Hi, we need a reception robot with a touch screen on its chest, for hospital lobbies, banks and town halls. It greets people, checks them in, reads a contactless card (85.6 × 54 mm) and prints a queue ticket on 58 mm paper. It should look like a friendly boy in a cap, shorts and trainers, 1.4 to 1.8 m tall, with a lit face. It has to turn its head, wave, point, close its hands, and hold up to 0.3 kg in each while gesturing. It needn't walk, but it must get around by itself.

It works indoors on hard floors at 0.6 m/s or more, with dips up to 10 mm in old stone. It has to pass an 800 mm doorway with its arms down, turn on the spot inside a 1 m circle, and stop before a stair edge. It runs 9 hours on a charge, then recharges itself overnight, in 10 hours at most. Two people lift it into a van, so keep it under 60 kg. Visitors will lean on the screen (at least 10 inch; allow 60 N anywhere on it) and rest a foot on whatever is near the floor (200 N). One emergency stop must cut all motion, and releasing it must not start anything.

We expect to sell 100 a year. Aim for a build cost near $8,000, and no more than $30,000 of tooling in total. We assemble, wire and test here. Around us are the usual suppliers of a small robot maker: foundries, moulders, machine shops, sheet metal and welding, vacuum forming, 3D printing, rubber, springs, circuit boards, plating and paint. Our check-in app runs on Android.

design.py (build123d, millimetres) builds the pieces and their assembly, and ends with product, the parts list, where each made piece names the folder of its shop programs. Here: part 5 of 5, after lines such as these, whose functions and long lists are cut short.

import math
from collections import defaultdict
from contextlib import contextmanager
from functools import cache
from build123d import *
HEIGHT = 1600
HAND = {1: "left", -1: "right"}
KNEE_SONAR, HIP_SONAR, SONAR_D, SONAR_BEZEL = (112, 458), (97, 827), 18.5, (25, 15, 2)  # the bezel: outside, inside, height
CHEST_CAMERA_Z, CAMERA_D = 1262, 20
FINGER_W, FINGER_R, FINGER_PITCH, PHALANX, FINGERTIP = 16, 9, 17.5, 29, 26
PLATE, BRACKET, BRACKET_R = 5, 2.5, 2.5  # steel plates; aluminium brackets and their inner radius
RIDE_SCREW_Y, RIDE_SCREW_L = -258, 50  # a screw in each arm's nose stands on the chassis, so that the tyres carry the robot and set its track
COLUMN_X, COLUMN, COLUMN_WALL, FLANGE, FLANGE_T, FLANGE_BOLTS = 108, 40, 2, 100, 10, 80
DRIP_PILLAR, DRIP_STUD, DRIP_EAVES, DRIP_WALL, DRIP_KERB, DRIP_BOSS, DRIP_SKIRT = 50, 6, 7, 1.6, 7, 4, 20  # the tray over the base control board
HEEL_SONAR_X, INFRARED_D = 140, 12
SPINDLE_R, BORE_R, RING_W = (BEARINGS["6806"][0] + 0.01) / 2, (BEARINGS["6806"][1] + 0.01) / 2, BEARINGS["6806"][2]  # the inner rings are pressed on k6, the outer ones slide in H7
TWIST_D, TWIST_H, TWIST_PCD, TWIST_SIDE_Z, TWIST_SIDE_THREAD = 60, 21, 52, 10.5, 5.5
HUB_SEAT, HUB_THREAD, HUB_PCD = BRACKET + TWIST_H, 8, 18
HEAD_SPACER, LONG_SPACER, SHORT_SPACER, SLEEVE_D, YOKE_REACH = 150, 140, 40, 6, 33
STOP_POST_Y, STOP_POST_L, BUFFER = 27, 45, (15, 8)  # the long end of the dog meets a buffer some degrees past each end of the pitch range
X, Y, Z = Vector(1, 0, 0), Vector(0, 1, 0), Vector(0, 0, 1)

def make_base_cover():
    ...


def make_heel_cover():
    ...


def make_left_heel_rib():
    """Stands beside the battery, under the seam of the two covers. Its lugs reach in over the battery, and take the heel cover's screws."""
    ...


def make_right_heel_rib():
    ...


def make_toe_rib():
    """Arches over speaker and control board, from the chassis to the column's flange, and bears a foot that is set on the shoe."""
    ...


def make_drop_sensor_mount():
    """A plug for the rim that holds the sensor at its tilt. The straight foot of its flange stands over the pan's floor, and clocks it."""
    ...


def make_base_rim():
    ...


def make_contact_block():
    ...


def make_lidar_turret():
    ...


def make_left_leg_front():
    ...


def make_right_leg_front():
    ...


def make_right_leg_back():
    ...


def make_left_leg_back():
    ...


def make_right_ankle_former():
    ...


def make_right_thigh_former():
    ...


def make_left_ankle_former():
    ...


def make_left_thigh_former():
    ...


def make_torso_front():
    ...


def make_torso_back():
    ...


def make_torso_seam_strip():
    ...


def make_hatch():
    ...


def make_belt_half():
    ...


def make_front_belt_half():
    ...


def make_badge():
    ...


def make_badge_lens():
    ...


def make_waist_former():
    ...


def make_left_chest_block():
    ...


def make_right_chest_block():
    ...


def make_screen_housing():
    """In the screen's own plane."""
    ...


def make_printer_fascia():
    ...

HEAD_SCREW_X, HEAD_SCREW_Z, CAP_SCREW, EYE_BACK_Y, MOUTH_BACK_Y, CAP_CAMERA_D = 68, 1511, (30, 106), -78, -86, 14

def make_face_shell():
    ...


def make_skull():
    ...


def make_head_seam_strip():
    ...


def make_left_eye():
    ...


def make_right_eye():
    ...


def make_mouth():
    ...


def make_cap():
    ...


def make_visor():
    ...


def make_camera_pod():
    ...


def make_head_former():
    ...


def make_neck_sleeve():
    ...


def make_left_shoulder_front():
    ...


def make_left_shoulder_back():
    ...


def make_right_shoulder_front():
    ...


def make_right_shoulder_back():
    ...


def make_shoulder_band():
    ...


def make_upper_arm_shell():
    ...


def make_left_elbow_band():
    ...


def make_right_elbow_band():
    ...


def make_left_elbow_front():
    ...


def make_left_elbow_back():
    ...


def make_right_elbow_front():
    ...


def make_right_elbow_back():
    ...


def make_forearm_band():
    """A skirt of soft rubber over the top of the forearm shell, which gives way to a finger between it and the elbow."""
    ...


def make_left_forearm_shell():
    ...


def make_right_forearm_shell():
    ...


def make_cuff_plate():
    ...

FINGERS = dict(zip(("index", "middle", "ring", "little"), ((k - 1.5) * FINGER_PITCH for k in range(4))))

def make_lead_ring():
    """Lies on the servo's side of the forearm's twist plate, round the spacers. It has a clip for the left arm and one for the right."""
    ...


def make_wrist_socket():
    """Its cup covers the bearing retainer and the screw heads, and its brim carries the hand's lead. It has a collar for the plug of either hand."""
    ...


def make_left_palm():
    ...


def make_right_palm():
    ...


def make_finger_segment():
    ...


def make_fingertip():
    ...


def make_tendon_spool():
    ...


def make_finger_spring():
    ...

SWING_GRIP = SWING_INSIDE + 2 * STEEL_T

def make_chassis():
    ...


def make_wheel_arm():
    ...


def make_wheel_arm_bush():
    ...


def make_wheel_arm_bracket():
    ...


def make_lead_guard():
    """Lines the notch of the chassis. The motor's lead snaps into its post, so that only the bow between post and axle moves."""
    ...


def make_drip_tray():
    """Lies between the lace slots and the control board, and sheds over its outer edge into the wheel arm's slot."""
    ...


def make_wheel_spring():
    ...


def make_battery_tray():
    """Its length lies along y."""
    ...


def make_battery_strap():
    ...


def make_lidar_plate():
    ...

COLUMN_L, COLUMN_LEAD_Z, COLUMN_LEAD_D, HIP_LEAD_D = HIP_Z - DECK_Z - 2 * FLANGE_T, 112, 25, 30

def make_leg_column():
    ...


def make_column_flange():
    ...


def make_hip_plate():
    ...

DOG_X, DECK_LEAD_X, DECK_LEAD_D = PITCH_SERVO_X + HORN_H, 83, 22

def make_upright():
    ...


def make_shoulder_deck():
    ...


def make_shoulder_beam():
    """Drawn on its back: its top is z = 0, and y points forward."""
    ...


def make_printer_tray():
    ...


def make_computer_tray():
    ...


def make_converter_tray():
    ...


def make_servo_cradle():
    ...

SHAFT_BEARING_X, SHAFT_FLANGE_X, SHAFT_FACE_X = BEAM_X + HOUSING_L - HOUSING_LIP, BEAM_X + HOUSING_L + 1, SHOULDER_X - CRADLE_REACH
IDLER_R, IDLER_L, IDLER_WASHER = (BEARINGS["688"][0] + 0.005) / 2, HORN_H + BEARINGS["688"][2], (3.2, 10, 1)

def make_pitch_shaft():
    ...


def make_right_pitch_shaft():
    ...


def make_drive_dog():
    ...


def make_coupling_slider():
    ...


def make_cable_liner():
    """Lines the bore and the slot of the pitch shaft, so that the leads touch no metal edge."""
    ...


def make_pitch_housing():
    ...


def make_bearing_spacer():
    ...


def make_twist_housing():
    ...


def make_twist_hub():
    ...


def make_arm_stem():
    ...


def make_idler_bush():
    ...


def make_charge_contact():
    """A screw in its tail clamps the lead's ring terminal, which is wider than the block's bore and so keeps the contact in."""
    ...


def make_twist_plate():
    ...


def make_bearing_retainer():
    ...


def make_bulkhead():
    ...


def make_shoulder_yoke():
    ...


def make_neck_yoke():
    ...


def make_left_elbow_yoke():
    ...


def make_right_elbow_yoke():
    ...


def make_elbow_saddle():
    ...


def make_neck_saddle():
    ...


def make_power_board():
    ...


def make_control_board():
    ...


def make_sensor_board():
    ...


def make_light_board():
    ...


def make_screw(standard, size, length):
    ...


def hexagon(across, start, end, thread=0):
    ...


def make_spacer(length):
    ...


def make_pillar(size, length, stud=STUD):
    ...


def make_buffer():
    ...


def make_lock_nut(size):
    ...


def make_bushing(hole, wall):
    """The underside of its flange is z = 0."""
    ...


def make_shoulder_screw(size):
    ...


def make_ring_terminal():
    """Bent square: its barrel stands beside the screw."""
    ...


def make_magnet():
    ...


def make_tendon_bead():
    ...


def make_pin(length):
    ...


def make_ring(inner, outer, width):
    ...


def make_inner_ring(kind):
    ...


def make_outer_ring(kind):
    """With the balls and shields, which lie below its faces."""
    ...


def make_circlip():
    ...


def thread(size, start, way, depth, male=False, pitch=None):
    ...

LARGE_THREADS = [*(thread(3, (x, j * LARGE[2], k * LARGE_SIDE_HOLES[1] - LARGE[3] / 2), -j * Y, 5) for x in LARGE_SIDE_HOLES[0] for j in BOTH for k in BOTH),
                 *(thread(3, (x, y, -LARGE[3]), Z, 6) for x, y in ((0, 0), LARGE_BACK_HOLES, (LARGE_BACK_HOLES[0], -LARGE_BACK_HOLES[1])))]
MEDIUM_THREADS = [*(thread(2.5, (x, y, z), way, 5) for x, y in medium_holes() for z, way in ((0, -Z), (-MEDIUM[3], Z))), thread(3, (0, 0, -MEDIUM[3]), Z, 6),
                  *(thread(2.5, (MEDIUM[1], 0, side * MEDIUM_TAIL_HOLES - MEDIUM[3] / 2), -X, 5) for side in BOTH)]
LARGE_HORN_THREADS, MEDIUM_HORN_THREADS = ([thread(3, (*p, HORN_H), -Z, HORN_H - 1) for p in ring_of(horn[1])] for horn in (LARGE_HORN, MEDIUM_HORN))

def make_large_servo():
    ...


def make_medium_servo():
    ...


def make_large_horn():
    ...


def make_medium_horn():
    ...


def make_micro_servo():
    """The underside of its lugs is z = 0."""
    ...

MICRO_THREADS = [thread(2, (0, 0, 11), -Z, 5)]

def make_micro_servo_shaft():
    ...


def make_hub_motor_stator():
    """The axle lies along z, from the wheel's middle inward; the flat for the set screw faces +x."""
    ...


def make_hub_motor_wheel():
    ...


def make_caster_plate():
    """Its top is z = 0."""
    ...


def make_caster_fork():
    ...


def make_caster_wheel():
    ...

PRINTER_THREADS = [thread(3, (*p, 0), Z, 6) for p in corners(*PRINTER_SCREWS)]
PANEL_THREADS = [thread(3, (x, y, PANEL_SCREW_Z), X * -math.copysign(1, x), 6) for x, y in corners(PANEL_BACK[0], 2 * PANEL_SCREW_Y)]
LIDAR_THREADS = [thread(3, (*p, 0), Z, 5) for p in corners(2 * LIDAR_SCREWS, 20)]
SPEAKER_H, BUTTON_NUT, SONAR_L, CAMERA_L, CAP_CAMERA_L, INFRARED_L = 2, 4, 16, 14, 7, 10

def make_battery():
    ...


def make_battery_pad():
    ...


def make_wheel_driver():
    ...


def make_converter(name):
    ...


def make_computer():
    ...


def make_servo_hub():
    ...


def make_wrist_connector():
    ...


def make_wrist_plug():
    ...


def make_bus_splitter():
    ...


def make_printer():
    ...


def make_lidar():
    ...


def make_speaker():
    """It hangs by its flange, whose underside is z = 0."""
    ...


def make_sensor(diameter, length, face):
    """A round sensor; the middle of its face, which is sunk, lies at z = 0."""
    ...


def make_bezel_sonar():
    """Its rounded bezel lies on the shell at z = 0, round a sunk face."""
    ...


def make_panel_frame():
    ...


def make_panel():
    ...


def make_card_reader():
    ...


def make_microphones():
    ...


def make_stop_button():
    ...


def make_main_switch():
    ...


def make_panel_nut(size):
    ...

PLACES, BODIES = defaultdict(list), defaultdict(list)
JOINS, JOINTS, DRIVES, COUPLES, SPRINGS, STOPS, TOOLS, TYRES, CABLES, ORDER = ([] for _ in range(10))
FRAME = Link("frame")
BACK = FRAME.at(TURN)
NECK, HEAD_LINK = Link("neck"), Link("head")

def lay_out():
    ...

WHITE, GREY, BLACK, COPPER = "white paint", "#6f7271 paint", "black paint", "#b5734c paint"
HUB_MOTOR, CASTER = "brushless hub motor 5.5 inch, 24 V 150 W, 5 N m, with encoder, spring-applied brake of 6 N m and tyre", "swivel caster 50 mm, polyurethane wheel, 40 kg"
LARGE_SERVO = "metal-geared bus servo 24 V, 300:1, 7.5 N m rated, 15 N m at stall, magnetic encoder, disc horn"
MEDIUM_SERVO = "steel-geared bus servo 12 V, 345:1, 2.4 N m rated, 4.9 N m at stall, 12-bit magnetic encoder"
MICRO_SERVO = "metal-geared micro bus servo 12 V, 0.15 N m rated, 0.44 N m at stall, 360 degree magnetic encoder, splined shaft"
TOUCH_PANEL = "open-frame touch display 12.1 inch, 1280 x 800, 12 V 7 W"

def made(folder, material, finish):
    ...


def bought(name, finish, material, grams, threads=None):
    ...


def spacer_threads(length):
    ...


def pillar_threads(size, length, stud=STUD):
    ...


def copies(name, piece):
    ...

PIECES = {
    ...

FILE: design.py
    "Camera pod": made("camera_pod", "PA12", BLACK),
    "Visor": made("visor", "PA12", COPPER),
    "Left elbow band": made("left_elbow_band", "PA12", COPPER),
    "Right elbow band": made("right_elbow_band", "PA12", COPPER),
    "Cuff plate": made("cuff_plate", "PA12", COPPER),
    "Contact block": made("contact_block", "PA12", "light grey plastic"),
    "Drop sensor mount": made("drop_sensor_mount", "PA12", "black plastic"),
    "Toe rib": made("toe_rib", "PA12", "black plastic"),
    "Waist former": made("waist_former", "PA12", "light grey plastic"),
    "Head former": made("head_former", "PA12", "light grey plastic"),
    "Torso seam strip": made("torso_seam_strip", "PA12", "white plastic"),
    "Head seam strip": made("head_seam_strip", "PA12", "white plastic"),
    "Wrist socket": made("wrist_socket", "PA12", "light grey plastic"),
    "Lead ring": made("lead_ring", "PA12", "light grey plastic"),
    "Cable liner": made("cable_liner", "PA12", "light grey plastic"),
    "Lead guard": made("lead_guard", "PA12", "light grey plastic"),
    "Drip tray": made("drip_tray", "PA12", "black plastic"),
    "Tendon spool": made("tendon_spool", "PA12", "light grey plastic"),
    "Left eye": made("left_eye", "resin", "#3f7fe8 plastic"),
    "Right eye": made("right_eye", "resin", "#3f7fe8 plastic"),
    "Mouth": made("mouth", "resin", "#ff9a70 plastic"),
    "Badge lens": made("badge_lens", "acrylic", "#14209c plastic"),
    "Chassis": made("chassis", "mild steel S235", "dark grey paint"),
    "Wheel arm bracket": made("wheel_arm_bracket", "mild steel S235", "dark grey paint"),
    "Leg column": made("leg_column", "mild steel S235", "dark grey paint"),
    "Column flange": made("column_flange", "mild steel S235", "dark grey paint"),
    "Hip plate": made("hip_plate", "mild steel S235", "dark grey paint"),
    "Upright": made("upright", "mild steel S235", "dark grey paint"),
    "Shoulder deck": made("shoulder_deck", "mild steel S235", "dark grey paint"),
    "Shoulder beam": made("shoulder_beam", "mild steel S235", "dark grey paint"),
    "Battery tray": made("battery_tray", "aluminium 5052-H32", "aluminium"),
    "Battery strap": made("battery_strap", "aluminium 5052-H32", "aluminium"),
    "Lidar plate": made("lidar_plate", "aluminium 5052-H32", "aluminium"),
    "Printer tray": made("printer_tray", "aluminium 5052-H32", "aluminium"),
    "Computer tray": made("computer_tray", "aluminium 5052-H32", "aluminium"),
    "Converter tray": made("converter_tray", "aluminium 5052-H32", "aluminium"),
    "Servo cradle": made("servo_cradle", "aluminium 5052-H32", "aluminium"),
    "Elbow saddle": made("elbow_saddle", "aluminium 5052-H32", "aluminium"),
    "Neck saddle": made("neck_saddle", "aluminium 5052-H32", "aluminium"),
    "Twist plate": made("twist_plate", "aluminium 5052-H32", "aluminium"),
    "Bearing retainer": made("bearing_retainer", "aluminium 5052-H32", "aluminium"),
    "Bulkhead": made("bulkhead", "aluminium 5052-H32", "aluminium"),
    "Shoulder yoke": made("shoulder_yoke", "structural steel S355", "zinc steel"),
    "Left elbow yoke": made("left_elbow_yoke", "mild steel S235", "zinc steel"),
    "Right elbow yoke": made("right_elbow_yoke", "mild steel S235", "zinc steel"),
    "Neck yoke": made("neck_yoke", "mild steel S235", "zinc steel"),
    "Wheel arm": made("wheel_arm", "aluminium 6061-T6", "aluminium"),
    "Pitch housing": made("pitch_housing", "aluminium 6061-T6", "aluminium"),
    "Bearing spacer": made("bearing_spacer", "aluminium 6061-T6", "aluminium"),
    "Twist housing": made("twist_housing", "aluminium 6061-T6", "aluminium"),
    "Twist hub": made("twist_hub", "aluminium 6061-T6", "aluminium"),
    "Arm stem": made("arm_stem", "aluminium 7075-T6", "aluminium"),
    "Left pitch shaft": made("pitch_shaft", "stainless steel 303", "stainless steel"),
    "Right pitch shaft": made("right_pitch_shaft", "stainless steel 303", "stainless steel"),
    "Drive dog": made("drive_dog", "mild steel S235", "zinc steel"),
    "Coupling slider": made("coupling_slider", "phosphor bronze", "bronze"),
    "Idler bush": made("idler_bush", "stainless steel 303", "stainless steel"),
    "Wheel arm bush": made("wheel_arm_bush", "phosphor bronze", "bronze"),
    "Charge contact": made("charge_contact", "brass C360", "nickel"),
    "Wheel spring": made("wheel_spring", "spring steel", "steel"),
    "Finger spring": made("finger_spring", "spring steel", "steel"),
    "Power board": made("power_board", "FR4", "green plastic"),
    "Control board": made("control_board", "FR4", "green plastic"),
    "Sensor board": made("sensor_board", "FR4", "green plastic"),
    "Light board": made("light_board", "FR4", "green plastic"),
    "Hub motor stator": bought(HUB_MOTOR, "steel", "steel", 1700),
    "Hub motor wheel": bought(HUB_MOTOR, "black rubber", "rubber", 1300),
    "Caster plate": bought(CASTER, "zinc steel", "steel", 70),
    "Caster fork": bought(CASTER, "zinc steel", "steel", 100),
    "Caster wheel": bought(CASTER, "black rubber", "rubber", 50),
    "Battery": bought("lithium battery pack 24 V 30 Ah with 60 A protection board and thermistor", "#2b5fb0 plastic", "plastic", 3700),
    "Battery pad": bought("self-adhesive EPDM foam strip 20 x 3", "black rubber", "foam", 2),
    "Tendon bead": bought("brass stop bead, behind which a 0.6 mm cord is knotted", "brass", "brass", 0.1),
    "Magnet": {"bought": "MAGNET 10x3"},
    "Wheel driver": bought("two-channel brushless motor driver 24 V 2 x 15 A, two brake outputs, RS-485", "black paint", "aluminium", 430),
    "Servo converter": bought("DC-DC converter 24 V to 12 V 30 A", "aluminium", "aluminium", 280),
    "Computer converter": bought("DC-DC converter 24 V to 12 V 6 A", "aluminium", "aluminium", 120),
    "Computer": bought("Android computer, quad core 1.8 GHz, 12 V 8 W, with audio amplifier", "black paint", "aluminium", 220),
    "Servo hub": bought("servo bus hub, RS-485, rails of 24 and 12 V, 12 fused ports", "dark grey plastic", "plastic", 70),
    "Bus splitter": bought("servo bus splitter, RS-485, 12 V 15 A, one inlet and two outlets", "dark grey plastic", "plastic", 8),
    "Wrist connector": bought("keyed four-pole panel socket with lead, 12 V 5 A", "black plastic", "plastic", 2),
    "Wrist plug": bought("four-pole blind-mate plug with high-flex lead, 12 V 5 A", "black plastic", "plastic", 2),
    "Ring terminal": bought("right-angle crimp ring terminal M4, serrated, for 1.5 mm2, 15 A", "nickel", "copper", 1),
    "Printer": bought("kiosk thermal printer for 58 mm paper, 12 V 2 A", "dark grey plastic", "plastic", 330, PRINTER_THREADS),
    "Card reader": bought("contactless card reader for ID-1 cards, USB 5 V", "black plastic", "plastic", 40),
    "Microphones": bought("linear array of six microphones, USB 5 V", "black plastic", "plastic", 6),
    "Lidar": bought("lidar scanner, 25 m, USB 5 V", "black plastic", "plastic", 190, LIDAR_THREADS),
    "Speaker": bought("speaker 66 mm, 8 ohm 5 W", "black plastic", "steel", 130),
    "Rim sonar": bought("flush ultrasonic sensor 18 mm, 1.5 m, 5 V", "black plastic", "plastic", 7),
    "Knee sonar": bought("ultrasonic sensor 18 mm with bezel, 1.5 m, 5 V", "#6f7271 plastic", "plastic", 7),
    "Hip sonar": bought("ultrasonic sensor 18 mm with bezel, 1.5 m, 5 V", "white plastic", "plastic", 7),
    "Drop sensor": bought("infrared time-of-flight floor sensor, 12 mm barrel, 20 to 600 mm, 100 Hz, 5 V", "black plastic", "plastic", 3),
    "Dock receiver": bought("infrared receiver for the beacon of the dock, 12 mm barrel, 5 V", "black plastic", "plastic", 3),
    "Chest camera": bought("camera 2 megapixel, 20 mm barrel, USB 5 V", "black plastic", "plastic", 9),
    "Cap camera": bought("camera 2 megapixel, 14 mm barrel, USB 5 V", "black plastic", "plastic", 3),
    "Panel frame": bought(TOUCH_PANEL, "black plastic", "glass", 380, PANEL_THREADS),
    "Panel": bought(TOUCH_PANEL, "#6f7fd0 plastic", "glass", 420),
    "Stop button": bought("latching emergency stop button 22 mm, 1 NC, 24 V 3 A", "#c0281e plastic", "plastic", 35, [thread(22, (0, 0, 0), -Z, 14, True, 1)]),
    "Main switch": bought("latching push switch 19 mm, 24 V 5 A", "stainless steel", "stainless steel", 22, [thread(19, (0, 0, 0), -Z, 14, True, 1)]),
    "Panel nut M22": bought("panel nut M22x1", "nickel", "brass", 7, [thread(22, (0, 0, 0), Z, BUTTON_NUT, False, 1)]),
    "Panel nut M19": bought("panel nut M19x1", "nickel", "brass", 7, [thread(19, (0, 0, 0), Z, BUTTON_NUT, False, 1)]),
    "Pitch servo": bought(LARGE_SERVO, "black paint", "aluminium", 215, LARGE_THREADS),
    "Pitch servo horn": bought(LARGE_SERVO, "steel", "steel", 18, LARGE_HORN_THREADS),
    "Roll servo": bought(LARGE_SERVO, "black paint", "aluminium", 215, LARGE_THREADS),
    "Roll servo horn": bought(LARGE_SERVO, "steel", "steel", 18, LARGE_HORN_THREADS),
    "Medium servo": bought(MEDIUM_SERVO, "black paint", "aluminium", 70, MEDIUM_THREADS),
    "Medium servo horn": bought(MEDIUM_SERVO, "aluminium", "aluminium", 5, MEDIUM_HORN_THREADS),
    "Micro servo": bought(MICRO_SERVO, "black paint", "aluminium", 19),
    "Micro servo shaft": bought(MICRO_SERVO, "brass", "brass", 1, MICRO_THREADS),
    "Joint bearing inner ring": bought("ball bearing 6806-ZZ C3, 30 x 42 x 7", "steel", "steel", 10),
    "Joint bearing outer ring": bought("ball bearing 6806-ZZ C3, 30 x 42 x 7", "steel", "steel", 16),
    "Idler bearing inner ring": {"bought": "BEARING 688"},
    "Idler bearing outer ring": {"bought": "BEARING 688"},
    "Circlip": bought("circlip DIN 471 30 x 1.5", "blackened steel", "spring steel", 3.3),
    "Sleeve 6x2.5": bought("spacer sleeve 4.2 x 6 x 2.5", "zinc steel", "steel", 0.3),
    "Idler washer": bought("washer 3.2 x 10 x 1", "zinc steel", "steel", 0.6),
    "Buffer": bought("rubber buffer 15 x 8 with M4 stud", "black rubber", "rubber", 4, [thread(4, (0, 0, 0), -Z, BUFFER[1], True)]),
    "Spacer M4x150": bought("hex spacer M4 x 150, female-female", "aluminium", "aluminium", 17, spacer_threads(HEAD_SPACER)),
    "Spacer M4x140": bought("hex spacer M4 x 140, female-female", "aluminium", "aluminium", 16, spacer_threads(LONG_SPACER)),
    "Spacer M4x40": bought("hex spacer M4 x 40, female-female", "aluminium", "aluminium", 4, spacer_threads(SHORT_SPACER)),
    "Pillar M3x8": bought("hex pillar M3 x 8, male-female, 4 mm stud", "zinc steel", "steel", 2, pillar_threads(3, 8)),
    "Pillar M3x50": bought("hex pillar M3 x 50, male-female, 6 mm stud", "zinc steel", "steel", 10, pillar_threads(3, DRIP_PILLAR, DRIP_STUD)),
    "Pillar M4x35": bought("hex pillar M4 x 35, male-female, 4 mm stud", "zinc steel", "steel", 11, pillar_threads(4, 35)),
    "Pillar M4x45": bought("hex pillar M4 x 45, male-female, 4 mm stud", "zinc steel", "steel", 15, pillar_threads(4, STOP_POST_L)),

    "Pillar M4x90": bought("hex pillar M4 x 90, male-female, 4 mm stud", "zinc steel", "steel", 30, pillar_threads(4, 90)),
    "Pillar M4x170": bought("hex pillar M4 x 170, male-female, 4 mm stud", "zinc steel", "steel", 56, pillar_threads(4, 170)),
    "Shoulder screw 10x35": bought("shoulder screw ISO 7379 10 x 35, M8", "blackened steel", "steel", 35, [thread(8, (0, 0, -SWING_GRIP), -Z, 13, True)]),
    "Shoulder screw 6x35": bought("shoulder screw ISO 7379 6 x 35, M5", "blackened steel", "steel", 12, [thread(5, (0, 0, -SWING_GRIP), -Z, 9.5, True)]),
    "Lock nut M5": {"bought": "ISO7040 M5"},
    "Lock nut M8": {"bought": "ISO7040 M8"},
    "Thin nut M8": {"bought": "ISO4035 M8"},
    "Pin 2x16": bought("hinge pin 2 x 16, knurled at one end", "stainless steel", "stainless steel", 0.4),
    "Pin 2x70": bought("hinge pin 2 x 70, knurled at one end", "stainless steel", "stainless steel", 1.7),
    "Cable bushing 16x5": bought("nylon snap bushing for a 16 mm hole in 5 mm", "black plastic", "PA6", 0.7),
    "Cable bushing 16x4": bought("nylon snap bushing for a 16 mm hole in 4 mm", "black plastic", "PA6", 0.6),
    "Cable bushing 22x5": bought("nylon snap bushing for a 22 mm hole in 5 mm", "black plastic", "PA6", 1),
    "Cable bushing 30x5": bought("nylon snap bushing for a 30 mm hole in 5 mm", "black plastic", "PA6", 1.3),
    "Cable bushing 25x2": bought("nylon snap bushing for a 25 mm hole in 2 mm", "black plastic", "PA6", 0.8),
    "Cable bushing 10x2.5": bought("split nylon snap bushing for a 10 mm hole in 2.5 mm", "black plastic", "PA6", 0.3),
    "Button screw M2.5x6, thread lock": {"bought": "ISO7380 M2.5x6"},
    "Button screw M2.5x8, thread lock": {"bought": "ISO7380 M2.5x8"},
    "Button screw M3x10, thread lock": {"bought": "ISO7380 M3x10"},
    "Button screw M3x10, nylon patch": {"bought": "ISO7380 M3x10"},
    "Button screw M3x12, nylon patch": {"bought": "ISO7380 M3x12"},
    "Button screw M3x16, thread lock": {"bought": "ISO7380 M3x16"},
    "Button screw M3x6, thread lock": {"bought": "ISO7380 M3x6"},
    "Button screw M3x8, thread lock": {"bought": "ISO7380 M3x8"},
    "Button screw M4x10, thread lock": {"bought": "ISO7380 M4x10"},
    "Button screw M4x12, nylon patch": {"bought": "ISO7380 M4x12"},
    "Button screw M4x35, thread lock": {"bought": "ISO7380 M4x35"},
    "Button screw M4x6, thread lock": {"bought": "ISO7380 M4x6"},
    "Button screw M4x8, thread lock": {"bought": "ISO7380 M4x8"},
    "Button screw M5x10, thread lock": {"bought": "ISO7380 M5x10"},
    "Button screw M5x8, thread lock": {"bought": "ISO7380 M5x8"},
    "Cap screw M2x6, thread lock": {"bought": "ISO4762 M2x6"},
    "Cap screw M4x30, thread lock": {"bought": "ISO4762 M4x30"},
    "Cap screw M8x16, thread lock": {"bought": "ISO4762 M8x16"},
    "Cap screw M8x8, thread lock": {"bought": "ISO4762 M8x8"},
    "Cover screw M4x8, nylon patch": {"bought": "ISO7380 M4x8"},
    "Terminal screw M4x6": {"bought": "ISO7380 M4x6"},
    "Set screw M8x10, thread lock": {"bought": "ISO4026 M8x10"},
    "Set screw M8x50": {"bought": "ISO4026 M8x50"},
    "Tapping screw 2.2x6.5": {"bought": "TAPPING 2.2x6.5"},
    "Tapping screw 2.9x13": {"bought": "TAPPING 2.9x13"},
    "Tapping screw 2.9x16": {"bought": "TAPPING 2.9x16"},
    "Tapping screw 2.9x9.5": {"bought": "TAPPING 2.9x9.5"},
    "Tapping screw 3.5x13": {"bought": "TAPPING 3.5x13"},
    "Tapping screw 3.5x16": {"bought": "TAPPING 3.5x16"},
    "Tapping screw 3.5x22": {"bought": "TAPPING 3.5x22"},
    "Tapping screw 3.5x9.5": {"bought": "TAPPING 3.5x9.5"},
}


def both_hands(digits_, angle):
    return {f"{hand} {digit}": angle for hand in HAND.values() for digit in digits_}


SHOW = [{"move": {"roll": 300, "head yaw": -25, "right elbow": 45, "right arm twist": -30}, "seconds": 1.3},
        {"move": {"right shoulder roll": -25, "right arm twist": 30, "right forearm twist": 35, "head pitch": 10, **both_hands(["thumb"], 40)}, "seconds": 0.9},
        {"light": True, "seconds": 0.3},
        {"move": {"left shoulder pitch": 45, "left elbow": 65, "left arm twist": 15, "left forearm twist": -35, "head yaw": 30, "right shoulder pitch": -50}, "seconds": 1.4},
        {"move": {**both_hands(FINGERS, 72), **both_hands(["thumb"], 59), "left shoulder roll": 20, "head pitch": -8}, "seconds": 0.9},
        {"move": {**both_hands(("thumb", *FINGERS, "shoulder pitch", "shoulder roll", "arm twist", "elbow", "forearm twist"), 0), "head yaw": 0, "head pitch": 0}, "seconds": 1.4}]

# Seats of the 6806 rings about the sizes drawn, ISO 286: 30 k6, opened down to 30.000 so that a lathe holds it, and 42 H7.
# The tightest shaft in the tightest ring is 0.025 over, and takes 0.020 of the 0.013 to 0.028 of a C3 bearing's clearance; the mean one takes 0.010.
K6, H7 = [-0.01, 0.005], [-0.01, 0.015]
TOLERANCES = {name: {"general": "ISO 2768-mK", "features": [{"at": at, "size": band, "ra": 0.8}]} for name, at, band in (
    ("Left pitch shaft", [0, SPINDLE_R, SHAFT_BEARING_X - RING_W], K6), ("Right pitch shaft", [0, SPINDLE_R, SHAFT_BEARING_X - RING_W], K6),
    ("Twist hub", [SPINDLE_R, 0, HUB_SEAT - RING_W], K6), ("Twist housing", [BORE_R, 0, TWIST_H - RING_W], H7), ("Pitch housing", [BORE_R, 0, RING_W], H7))}

if __name__ == "__main__":
    lay_out()
    assembly = Compound(children=[
        *copies("Base cover", make_base_cover()),  # Base cover
        *copies("Heel cover", make_heel_cover()),  # Heel cover
        *copies("Left leg front", make_left_leg_front()),  # Left leg front
        *copies("Right leg front", make_right_leg_front()),  # Right leg front
        *copies("Left leg back", make_left_leg_back()),  # Left leg back
        *copies("Right leg back", make_right_leg_back()),  # Right leg back
        *copies("Base rim", make_base_rim()),  # Base rim
        *copies("Torso front", make_torso_front()),  # Torso front
        *copies("Torso back", make_torso_back()),  # Torso back
        *copies("Hatch", make_hatch()),  # Hatch
        *copies("Face shell", make_face_shell()),  # Face shell
        *copies("Skull", make_skull()),  # Skull
        *copies("Belt front", make_front_belt_half()),  # Belt front
        *copies("Belt back", make_belt_half()),  # Belt back
        *copies("Cap", make_cap()),  # Cap
        *copies("Lidar turret", make_lidar_turret()),  # Lidar turret
        *copies("Screen housing", make_screen_housing()),  # Screen housing
        *copies("Printer fascia", make_printer_fascia()),  # Printer fascia
        *copies("Neck sleeve", make_neck_sleeve()),  # Neck sleeve
        *copies("Left shoulder front", make_left_shoulder_front()),  # Left shoulder front
        *copies("Left shoulder back", make_left_shoulder_back()),  # Left shoulder back
        *copies("Right shoulder front", make_right_shoulder_front()),  # Right shoulder front
        *copies("Right shoulder back", make_right_shoulder_back()),  # Right shoulder back
        *copies("Left elbow front", make_left_elbow_front()),  # Left elbow front
        *copies("Left elbow back", make_left_elbow_back()),  # Left elbow back
        *copies("Right elbow front", make_right_elbow_front()),  # Right elbow front
        *copies("Right elbow back", make_right_elbow_back()),  # Right elbow back
        *copies("Left palm", make_left_palm()),  # Left palm
        *copies("Right palm", make_right_palm()),  # Right palm
        *copies("Upper arm shell", make_upper_arm_shell()),  # Upper arm shell
        *copies("Left forearm shell", make_left_forearm_shell()),  # Left forearm shell
        *copies("Right forearm shell", make_right_forearm_shell()),  # Right forearm shell
        *copies("Shoulder band", make_shoulder_band()),  # Shoulder band
        *copies("Forearm band", make_forearm_band()),  # Forearm band
        *copies("Left ankle former", make_left_ankle_former()),  # Left ankle former
        *copies("Right ankle former", make_right_ankle_former()),  # Right ankle former
        *copies("Left thigh former", make_left_thigh_former()),  # Left thigh former
        *copies("Right thigh former", make_right_thigh_former()),  # Right thigh former
        *copies("Left chest block", make_left_chest_block()),  # Left chest block
        *copies("Right chest block", make_right_chest_block()),  # Right chest block
        *copies("Left heel rib", make_left_heel_rib()),  # Left heel rib
        *copies("Right heel rib", make_right_heel_rib()),  # Right heel rib
        *copies("Finger segment", make_finger_segment()),  # Finger segment
        *copies("Fingertip", make_fingertip()),  # Fingertip
        *copies("Badge", make_badge()),  # Badge
        *copies("Camera pod", make_camera_pod()),  # Camera pod
        *copies("Visor", make_visor()),  # Visor
        *copies("Left elbow band", make_left_elbow_band()),  # Left elbow band
        *copies("Right elbow band", make_right_elbow_band()),  # Right elbow band
        *copies("Cuff plate", make_cuff_plate()),  # Cuff plate
        *copies("Contact block", make_contact_block()),  # Contact block
        *copies("Drop sensor mount", make_drop_sensor_mount()),  # Drop sensor mount
        *copies("Toe rib", make_toe_rib()),  # Toe rib
        *copies("Waist former", make_waist_former()),  # Waist former
        *copies("Head former", make_head_former()),  # Head former
        *copies("Torso seam strip", make_torso_seam_strip()),  # Torso seam strip
        *copies("Head seam strip", make_head_seam_strip()),  # Head seam strip
        *copies("Wrist socket", make_wrist_socket()),  # Wrist socket
        *copies("Lead ring", make_lead_ring()),  # Lead ring
        *copies("Cable liner", make_cable_liner()),  # Cable liner
        *copies("Lead guard", make_lead_guard()),  # Lead guard
        *copies("Drip tray", make_drip_tray()),  # Drip tray
        *copies("Tendon spool", make_tendon_spool()),  # Tendon spool
        *copies("Left eye", make_left_eye()),  # Left eye
        *copies("Right eye", make_right_eye()),  # Right eye
        *copies("Mouth", make_mouth()),  # Mouth
        *copies("Badge lens", make_badge_lens()),  # Badge lens
        *copies("Chassis", make_chassis()),  # Chassis
        *copies("Wheel arm bracket", make_wheel_arm_bracket()),  # Wheel arm bracket
        *copies("Leg column", make_leg_column()),  # Leg column
        *copies("Column flange", make_column_flange()),  # Column flange
        *copies("Hip plate", make_hip_plate()),  # Hip plate
        *copies("Upright", make_upright()),  # Upright
        *copies("Shoulder deck", make_shoulder_deck()),  # Shoulder deck
        *copies("Shoulder beam", make_shoulder_beam()),  # Shoulder beam
        *copies("Battery tray", make_battery_tray()),  # Battery tray
        *copies("Battery strap", make_battery_strap()),  # Battery strap
        *copies("Lidar plate", make_lidar_plate()),  # Lidar plate
        *copies("Printer tray", make_printer_tray()),  # Printer tray
        *copies("Computer tray", make_computer_tray()),  # Computer tray
        *copies("Converter tray", make_converter_tray()),  # Converter tray
        *copies("Servo cradle", make_servo_cradle()),  # Servo cradle
        *copies("Elbow saddle", make_elbow_saddle()),  # Elbow saddle
        *copies("Neck saddle", make_neck_saddle()),  # Neck saddle
        *copies("Twist plate", make_twist_plate()),  # Twist plate
        *copies("Bearing retainer", make_bearing_retainer()),  # Bearing retainer
        *copies("Bulkhead", make_bulkhead()),  # Bulkhead
        *copies("Shoulder yoke", make_shoulder_yoke()),  # Shoulder yoke
        *copies("Left elbow yoke", make_left_elbow_yoke()),  # Left elbow yoke
        *copies("Right elbow yoke", make_right_elbow_yoke()),  # Right elbow yoke
        *copies("Neck yoke", make_neck_yoke()),  # Neck yoke
        *copies("Wheel arm", make_wheel_arm()),  # Wheel arm
        *copies("Pitch housing", make_pitch_housing()),  # Pitch housing
        *copies("Bearing spacer", make_bearing_spacer()),  # Bearing spacer
        *copies("Twist housing", make_twist_housing()),  # Twist housing
        *copies("Twist hub", make_twist_hub()),  # Twist hub
        *copies("Arm stem", make_arm_stem()),  # Arm stem
        *copies("Left pitch shaft", make_pitch_shaft()),  # Left pitch shaft
        *copies("Right pitch shaft", make_right_pitch_shaft()),  # Right pitch shaft
        *copies("Drive dog", make_drive_dog()),  # Drive dog
        *copies("Coupling slider", make_coupling_slider()),  # Coupling slider
        *copies("Idler bush", make_idler_bush()),  # Idler bush
        *copies("Wheel arm bush", make_wheel_arm_bush()),  # Wheel arm bush
        *copies("Charge contact", make_charge_contact()),  # Charge contact
        *copies("Wheel spring", make_wheel_spring()),  # Wheel spring
        *copies("Finger spring", make_finger_spring()),  # Finger spring
        *copies("Power board", make_power_board()),  # Power board
        *copies("Control board", make_control_board()),  # Control board
        *copies("Sensor board", make_sensor_board()),  # Sensor board
        *copies("Light board", make_light_board()),  # Light board
        *copies("Hub motor stator", make_hub_motor_stator()),  # Hub motor stator
        *copies("Hub motor wheel", make_hub_motor_wheel()),  # Hub motor wheel
        *copies("Caster plate", make_caster_plate()),  # Caster plate
        *copies("Caster fork", make_caster_fork()),  # Caster fork
        *copies("Caster wheel", make_caster_wheel()),  # Caster wheel
        *copies("Battery", make_battery()),  # Battery
        *copies("Battery pad", make_battery_pad()),  # Battery pad
        *copies("Tendon bead", make_tendon_bead()),  # Tendon bead
        *copies("Magnet", make_magnet()),  # Magnet
        *copies("Wheel driver", make_wheel_driver()),  # Wheel driver
        *copies("Servo converter", make_converter("Servo converter")),  # Servo converter
        *copies("Computer converter", make_converter("Computer converter")),  # Computer converter
        *copies("Computer", make_computer()),  # Computer
        *copies("Servo hub", make_servo_hub()),  # Servo hub
        *copies("Bus splitter", make_bus_splitter()),  # Bus splitter
        *copies("Wrist connector", make_wrist_connector()),  # Wrist connector
        *copies("Wrist plug", make_wrist_plug()),  # Wrist plug
        *copies("Ring terminal", make_ring_terminal()),  # Ring terminal
        *copies("Printer", make_printer()),  # Printer
        *copies("Card reader", make_card_reader()),  # Card reader
        *copies("Microphones", make_microphones()),  # Microphones
        *copies("Lidar", make_lidar()),  # Lidar
        *copies("Speaker", make_speaker()),  # Speaker
        *copies("Rim sonar", make_sensor(SONAR_D - 0.2, SONAR_L, 11)),  # Rim sonar
        *copies("Knee sonar", make_bezel_sonar()),  # Knee sonar
        *copies("Hip sonar", make_bezel_sonar()),  # Hip sonar
        *copies("Drop sensor", make_sensor(INFRARED_D, INFRARED_L, 7)),  # Drop sensor
        *copies("Dock receiver", make_sensor(INFRARED_D, INFRARED_L, 7)),  # Dock receiver
        *copies("Chest camera", make_sensor(CAMERA_D - 0.2, CAMERA_L, 9)),  # Chest camera
        *copies("Cap camera", make_sensor(CAP_CAMERA_D + 0.2, CAP_CAMERA_L, 7)),  # Cap camera
        *copies("Panel frame", make_panel_frame()),  # Panel frame
        *copies("Panel", make_panel()),  # Panel
        *copies("Stop button", make_stop_button()),  # Stop button
        *copies("Main switch", make_main_switch()),  # Main switch
        *copies("Panel nut M22", make_panel_nut(22)),  # Panel nut M22
        *copies("Panel nut M19", make_panel_nut(19)),  # Panel nut M19
        *copies("Pitch servo", make_large_servo()),  # Pitch servo
        *copies("Pitch servo horn", make_large_horn()),  # Pitch servo horn
        *copies("Roll servo", make_large_servo()),  # Roll servo
        *copies("Roll servo horn", make_large_horn()),  # Roll servo horn
        *copies("Medium servo", make_medium_servo()),  # Medium servo
        *copies("Medium servo horn", make_medium_horn()),  # Medium servo horn
        *copies("Micro servo", make_micro_servo()),  # Micro servo
        *copies("Micro servo shaft", make_micro_servo_shaft()),  # Micro servo shaft
        *copies("Joint bearing inner ring", make_inner_ring("6806")),  # Joint bearing inner ring
        *copies("Joint bearing outer ring", make_outer_ring("6806")),  # Joint bearing outer ring
        *copies("Idler bearing inner ring", make_inner_ring("688")),  # Idler bearing inner ring
        *copies("Idler bearing outer ring", make_outer_ring("688")),  # Idler bearing outer ring
        *copies("Circlip", make_circlip()),  # Circlip
        *copies("Sleeve 6x2.5", make_ring(4.2, SLEEVE_D, BRACKET)),  # Sleeve 6x2.5
        *copies("Idler washer", make_ring(*IDLER_WASHER)),  # Idler washer
        *copies("Buffer", make_buffer()),  # Buffer
        *copies("Spacer M4x150", make_spacer(HEAD_SPACER)),  # Spacer M4x150
        *copies("Spacer M4x140", make_spacer(LONG_SPACER)),  # Spacer M4x140
        *copies("Spacer M4x40", make_spacer(SHORT_SPACER)),  # Spacer M4x40
        *copies("Pillar M3x8", make_pillar(3, 8)),  # Pillar M3x8
        *copies("Pillar M3x50", make_pillar(3, DRIP_PILLAR, DRIP_STUD)),  # Pillar M3x50
        *copies("Pillar M4x35", make_pillar(4, 35)),  # Pillar M4x35
        *copies("Pillar M4x45", make_pillar(4, STOP_POST_L)),  # Pillar M4x45
        *copies("Pillar M4x90", make_pillar(4, 90)),  # Pillar M4x90
        *copies("Pillar M4x170", make_pillar(4, 170)),  # Pillar M4x170
        *copies("Shoulder screw 10x35", make_shoulder_screw(10)),  # Shoulder screw 10x35
        *copies("Shoulder screw 6x35", make_shoulder_screw(6)),  # Shoulder screw 6x35
        *copies("Lock nut M5", make_lock_nut(5)),  # Lock nut M5
        *copies("Lock nut M8", make_lock_nut(8)),  # Lock nut M8
        *copies("Thin nut M8", hexagon(13, 0, 4, 8)),  # Thin nut M8
        *copies("Pin 2x16", make_pin(FINGER_W)),  # Pin 2x16
        *copies("Pin 2x70", make_pin(70)),  # Pin 2x70
        *copies("Cable bushing 16x5", make_bushing(16, 5)),  # Cable bushing 16x5
        *copies("Cable bushing 16x4", make_bushing(16, 4)),  # Cable bushing 16x4
        *copies("Cable bushing 22x5", make_bushing(DECK_LEAD_D, PLATE)),  # Cable bushing 22x5
        *copies("Cable bushing 30x5", make_bushing(HIP_LEAD_D, PLATE)),  # Cable bushing 30x5
        *copies("Cable bushing 25x2", make_bushing(COLUMN_LEAD_D, COLUMN_WALL)),  # Cable bushing 25x2
        *copies("Cable bushing 10x2.5", make_bushing(10, 2.5)),  # Cable bushing 10x2.5
        *copies("Button screw M2.5x6, thread lock", make_screw("ISO7380", 2.5, 6)),  # Button screw M2.5x6, thread lock
        *copies("Button screw M2.5x8, thread lock", make_screw("ISO7380", 2.5, 8)),  # Button screw M2.5x8, thread lock
        *copies("Button screw M3x10, thread lock", make_screw("ISO7380", 3, 10)),  # Button screw M3x10, thread lock
        *copies("Button screw M3x10, nylon patch", make_screw("ISO7380", 3, 10)),  # Button screw M3x10, nylon patch
        *copies("Button screw M3x12, nylon patch", make_screw("ISO7380", 3, 12)),  # Button screw M3x12, nylon patch
        *copies("Button screw M3x16, thread lock", make_screw("ISO7380", 3, 16)),  # Button screw M3x16, thread lock
        *copies("Button screw M3x6, thread lock", make_screw("ISO7380", 3, 6)),  # Button screw M3x6, thread lock
        *copies("Button screw M3x8, thread lock", make_screw("ISO7380", 3, 8)),  # Button screw M3x8, thread lock
        *copies("Button screw M4x10, thread lock", make_screw("ISO7380", 4, 10)),  # Button screw M4x10, thread lock
        *copies("Button screw M4x12, nylon patch", make_screw("ISO7380", 4, 12)),  # Button screw M4x12, nylon patch
        *copies("Button screw M4x35, thread lock", make_screw("ISO7380", 4, 35)),  # Button screw M4x35, thread lock
        *copies("Button screw M4x6, thread lock", make_screw("ISO7380", 4, 6)),  # Button screw M4x6, thread lock
        *copies("Button screw M4x8, thread lock", make_screw("ISO7380", 4, 8)),  # Button screw M4x8, thread lock
        *copies("Button screw M5x10, thread lock", make_screw("ISO7380", 5, 10)),  # Button screw M5x10, thread lock
        *copies("Button screw M5x8, thread lock", make_screw("ISO7380", 5, 8)),  # Button screw M5x8, thread lock
        *copies("Cap screw M2x6, thread lock", make_screw("ISO4762", 2, 6)),  # Cap screw M2x6, thread lock
        *copies("Cap screw M4x30, thread lock", make_screw("ISO4762", 4, 30)),  # Cap screw M4x30, thread lock
        *copies("Cap screw M8x16, thread lock", make_screw("ISO4762", 8, 16)),  # Cap screw M8x16, thread lock
        *copies("Cap screw M8x8, thread lock", make_screw("ISO4762", 8, 8)),  # Cap screw M8x8, thread lock
        *copies("Cover screw M4x8, nylon patch", make_screw("ISO7380", 4, 8)),  # Cover screw M4x8, nylon patch
        *copies("Terminal screw M4x6", make_screw("ISO7380", 4, 6)),  # Terminal screw M4x6
        *copies("Set screw M8x10, thread lock", make_screw("ISO4026", 8, 10)),  # Set screw M8x10, thread lock
        *copies("Set screw M8x50", make_screw("ISO4026", 8, RIDE_SCREW_L)),  # Set screw M8x50
        *copies("Tapping screw 2.2x6.5", make_screw("TAPPING", 2.2, 6.5)),  # Tapping screw 2.2x6.5
        *copies("Tapping screw 2.9x13", make_screw("TAPPING", 2.9, 13)),  # Tapping screw 2.9x13
        *copies("Tapping screw 2.9x16", make_screw("TAPPING", 2.9, 16)),  # Tapping screw 2.9x16
        *copies("Tapping screw 2.9x9.5", make_screw("TAPPING", 2.9, 9.5)),  # Tapping screw 2.9x9.5
        *copies("Tapping screw 3.5x13", make_screw("TAPPING", 3.5, 13)),  # Tapping screw 3.5x13
        *copies("Tapping screw 3.5x16", make_screw("TAPPING", 3.5, 16)),  # Tapping screw 3.5x16
        *copies("Tapping screw 3.5x22", make_screw("TAPPING", 3.5, 22)),  # Tapping screw 3.5x22
        *copies("Tapping screw 3.5x9.5", make_screw("TAPPING", 3.5, 9.5)),  # Tapping screw 3.5x9.5
    ])
    product = {
        "name": "Humanoid reception robot with chest screen",
        "yearly": 100,
        "pieces": PIECES,
        "bodies": dict(BODIES),
        "joins": JOINS,
        "joints": JOINTS,
        "drives": DRIVES,
        "couples": COUPLES,
        "springs": SPRINGS,
        "stops": STOPS,
        "tools": TOOLS,
        "rolls": {"along": [0, -1, 0], "wheels": TYRES},
        "cables": CABLES,
        "order": ORDER,
        "show": SHOW,
        "tolerances": TOLERANCES,
        "spec": {"grams": 50000, "size": [None, None, HEIGHT], "volts": 24, "watts": 70, "run_hours": 9},
    }
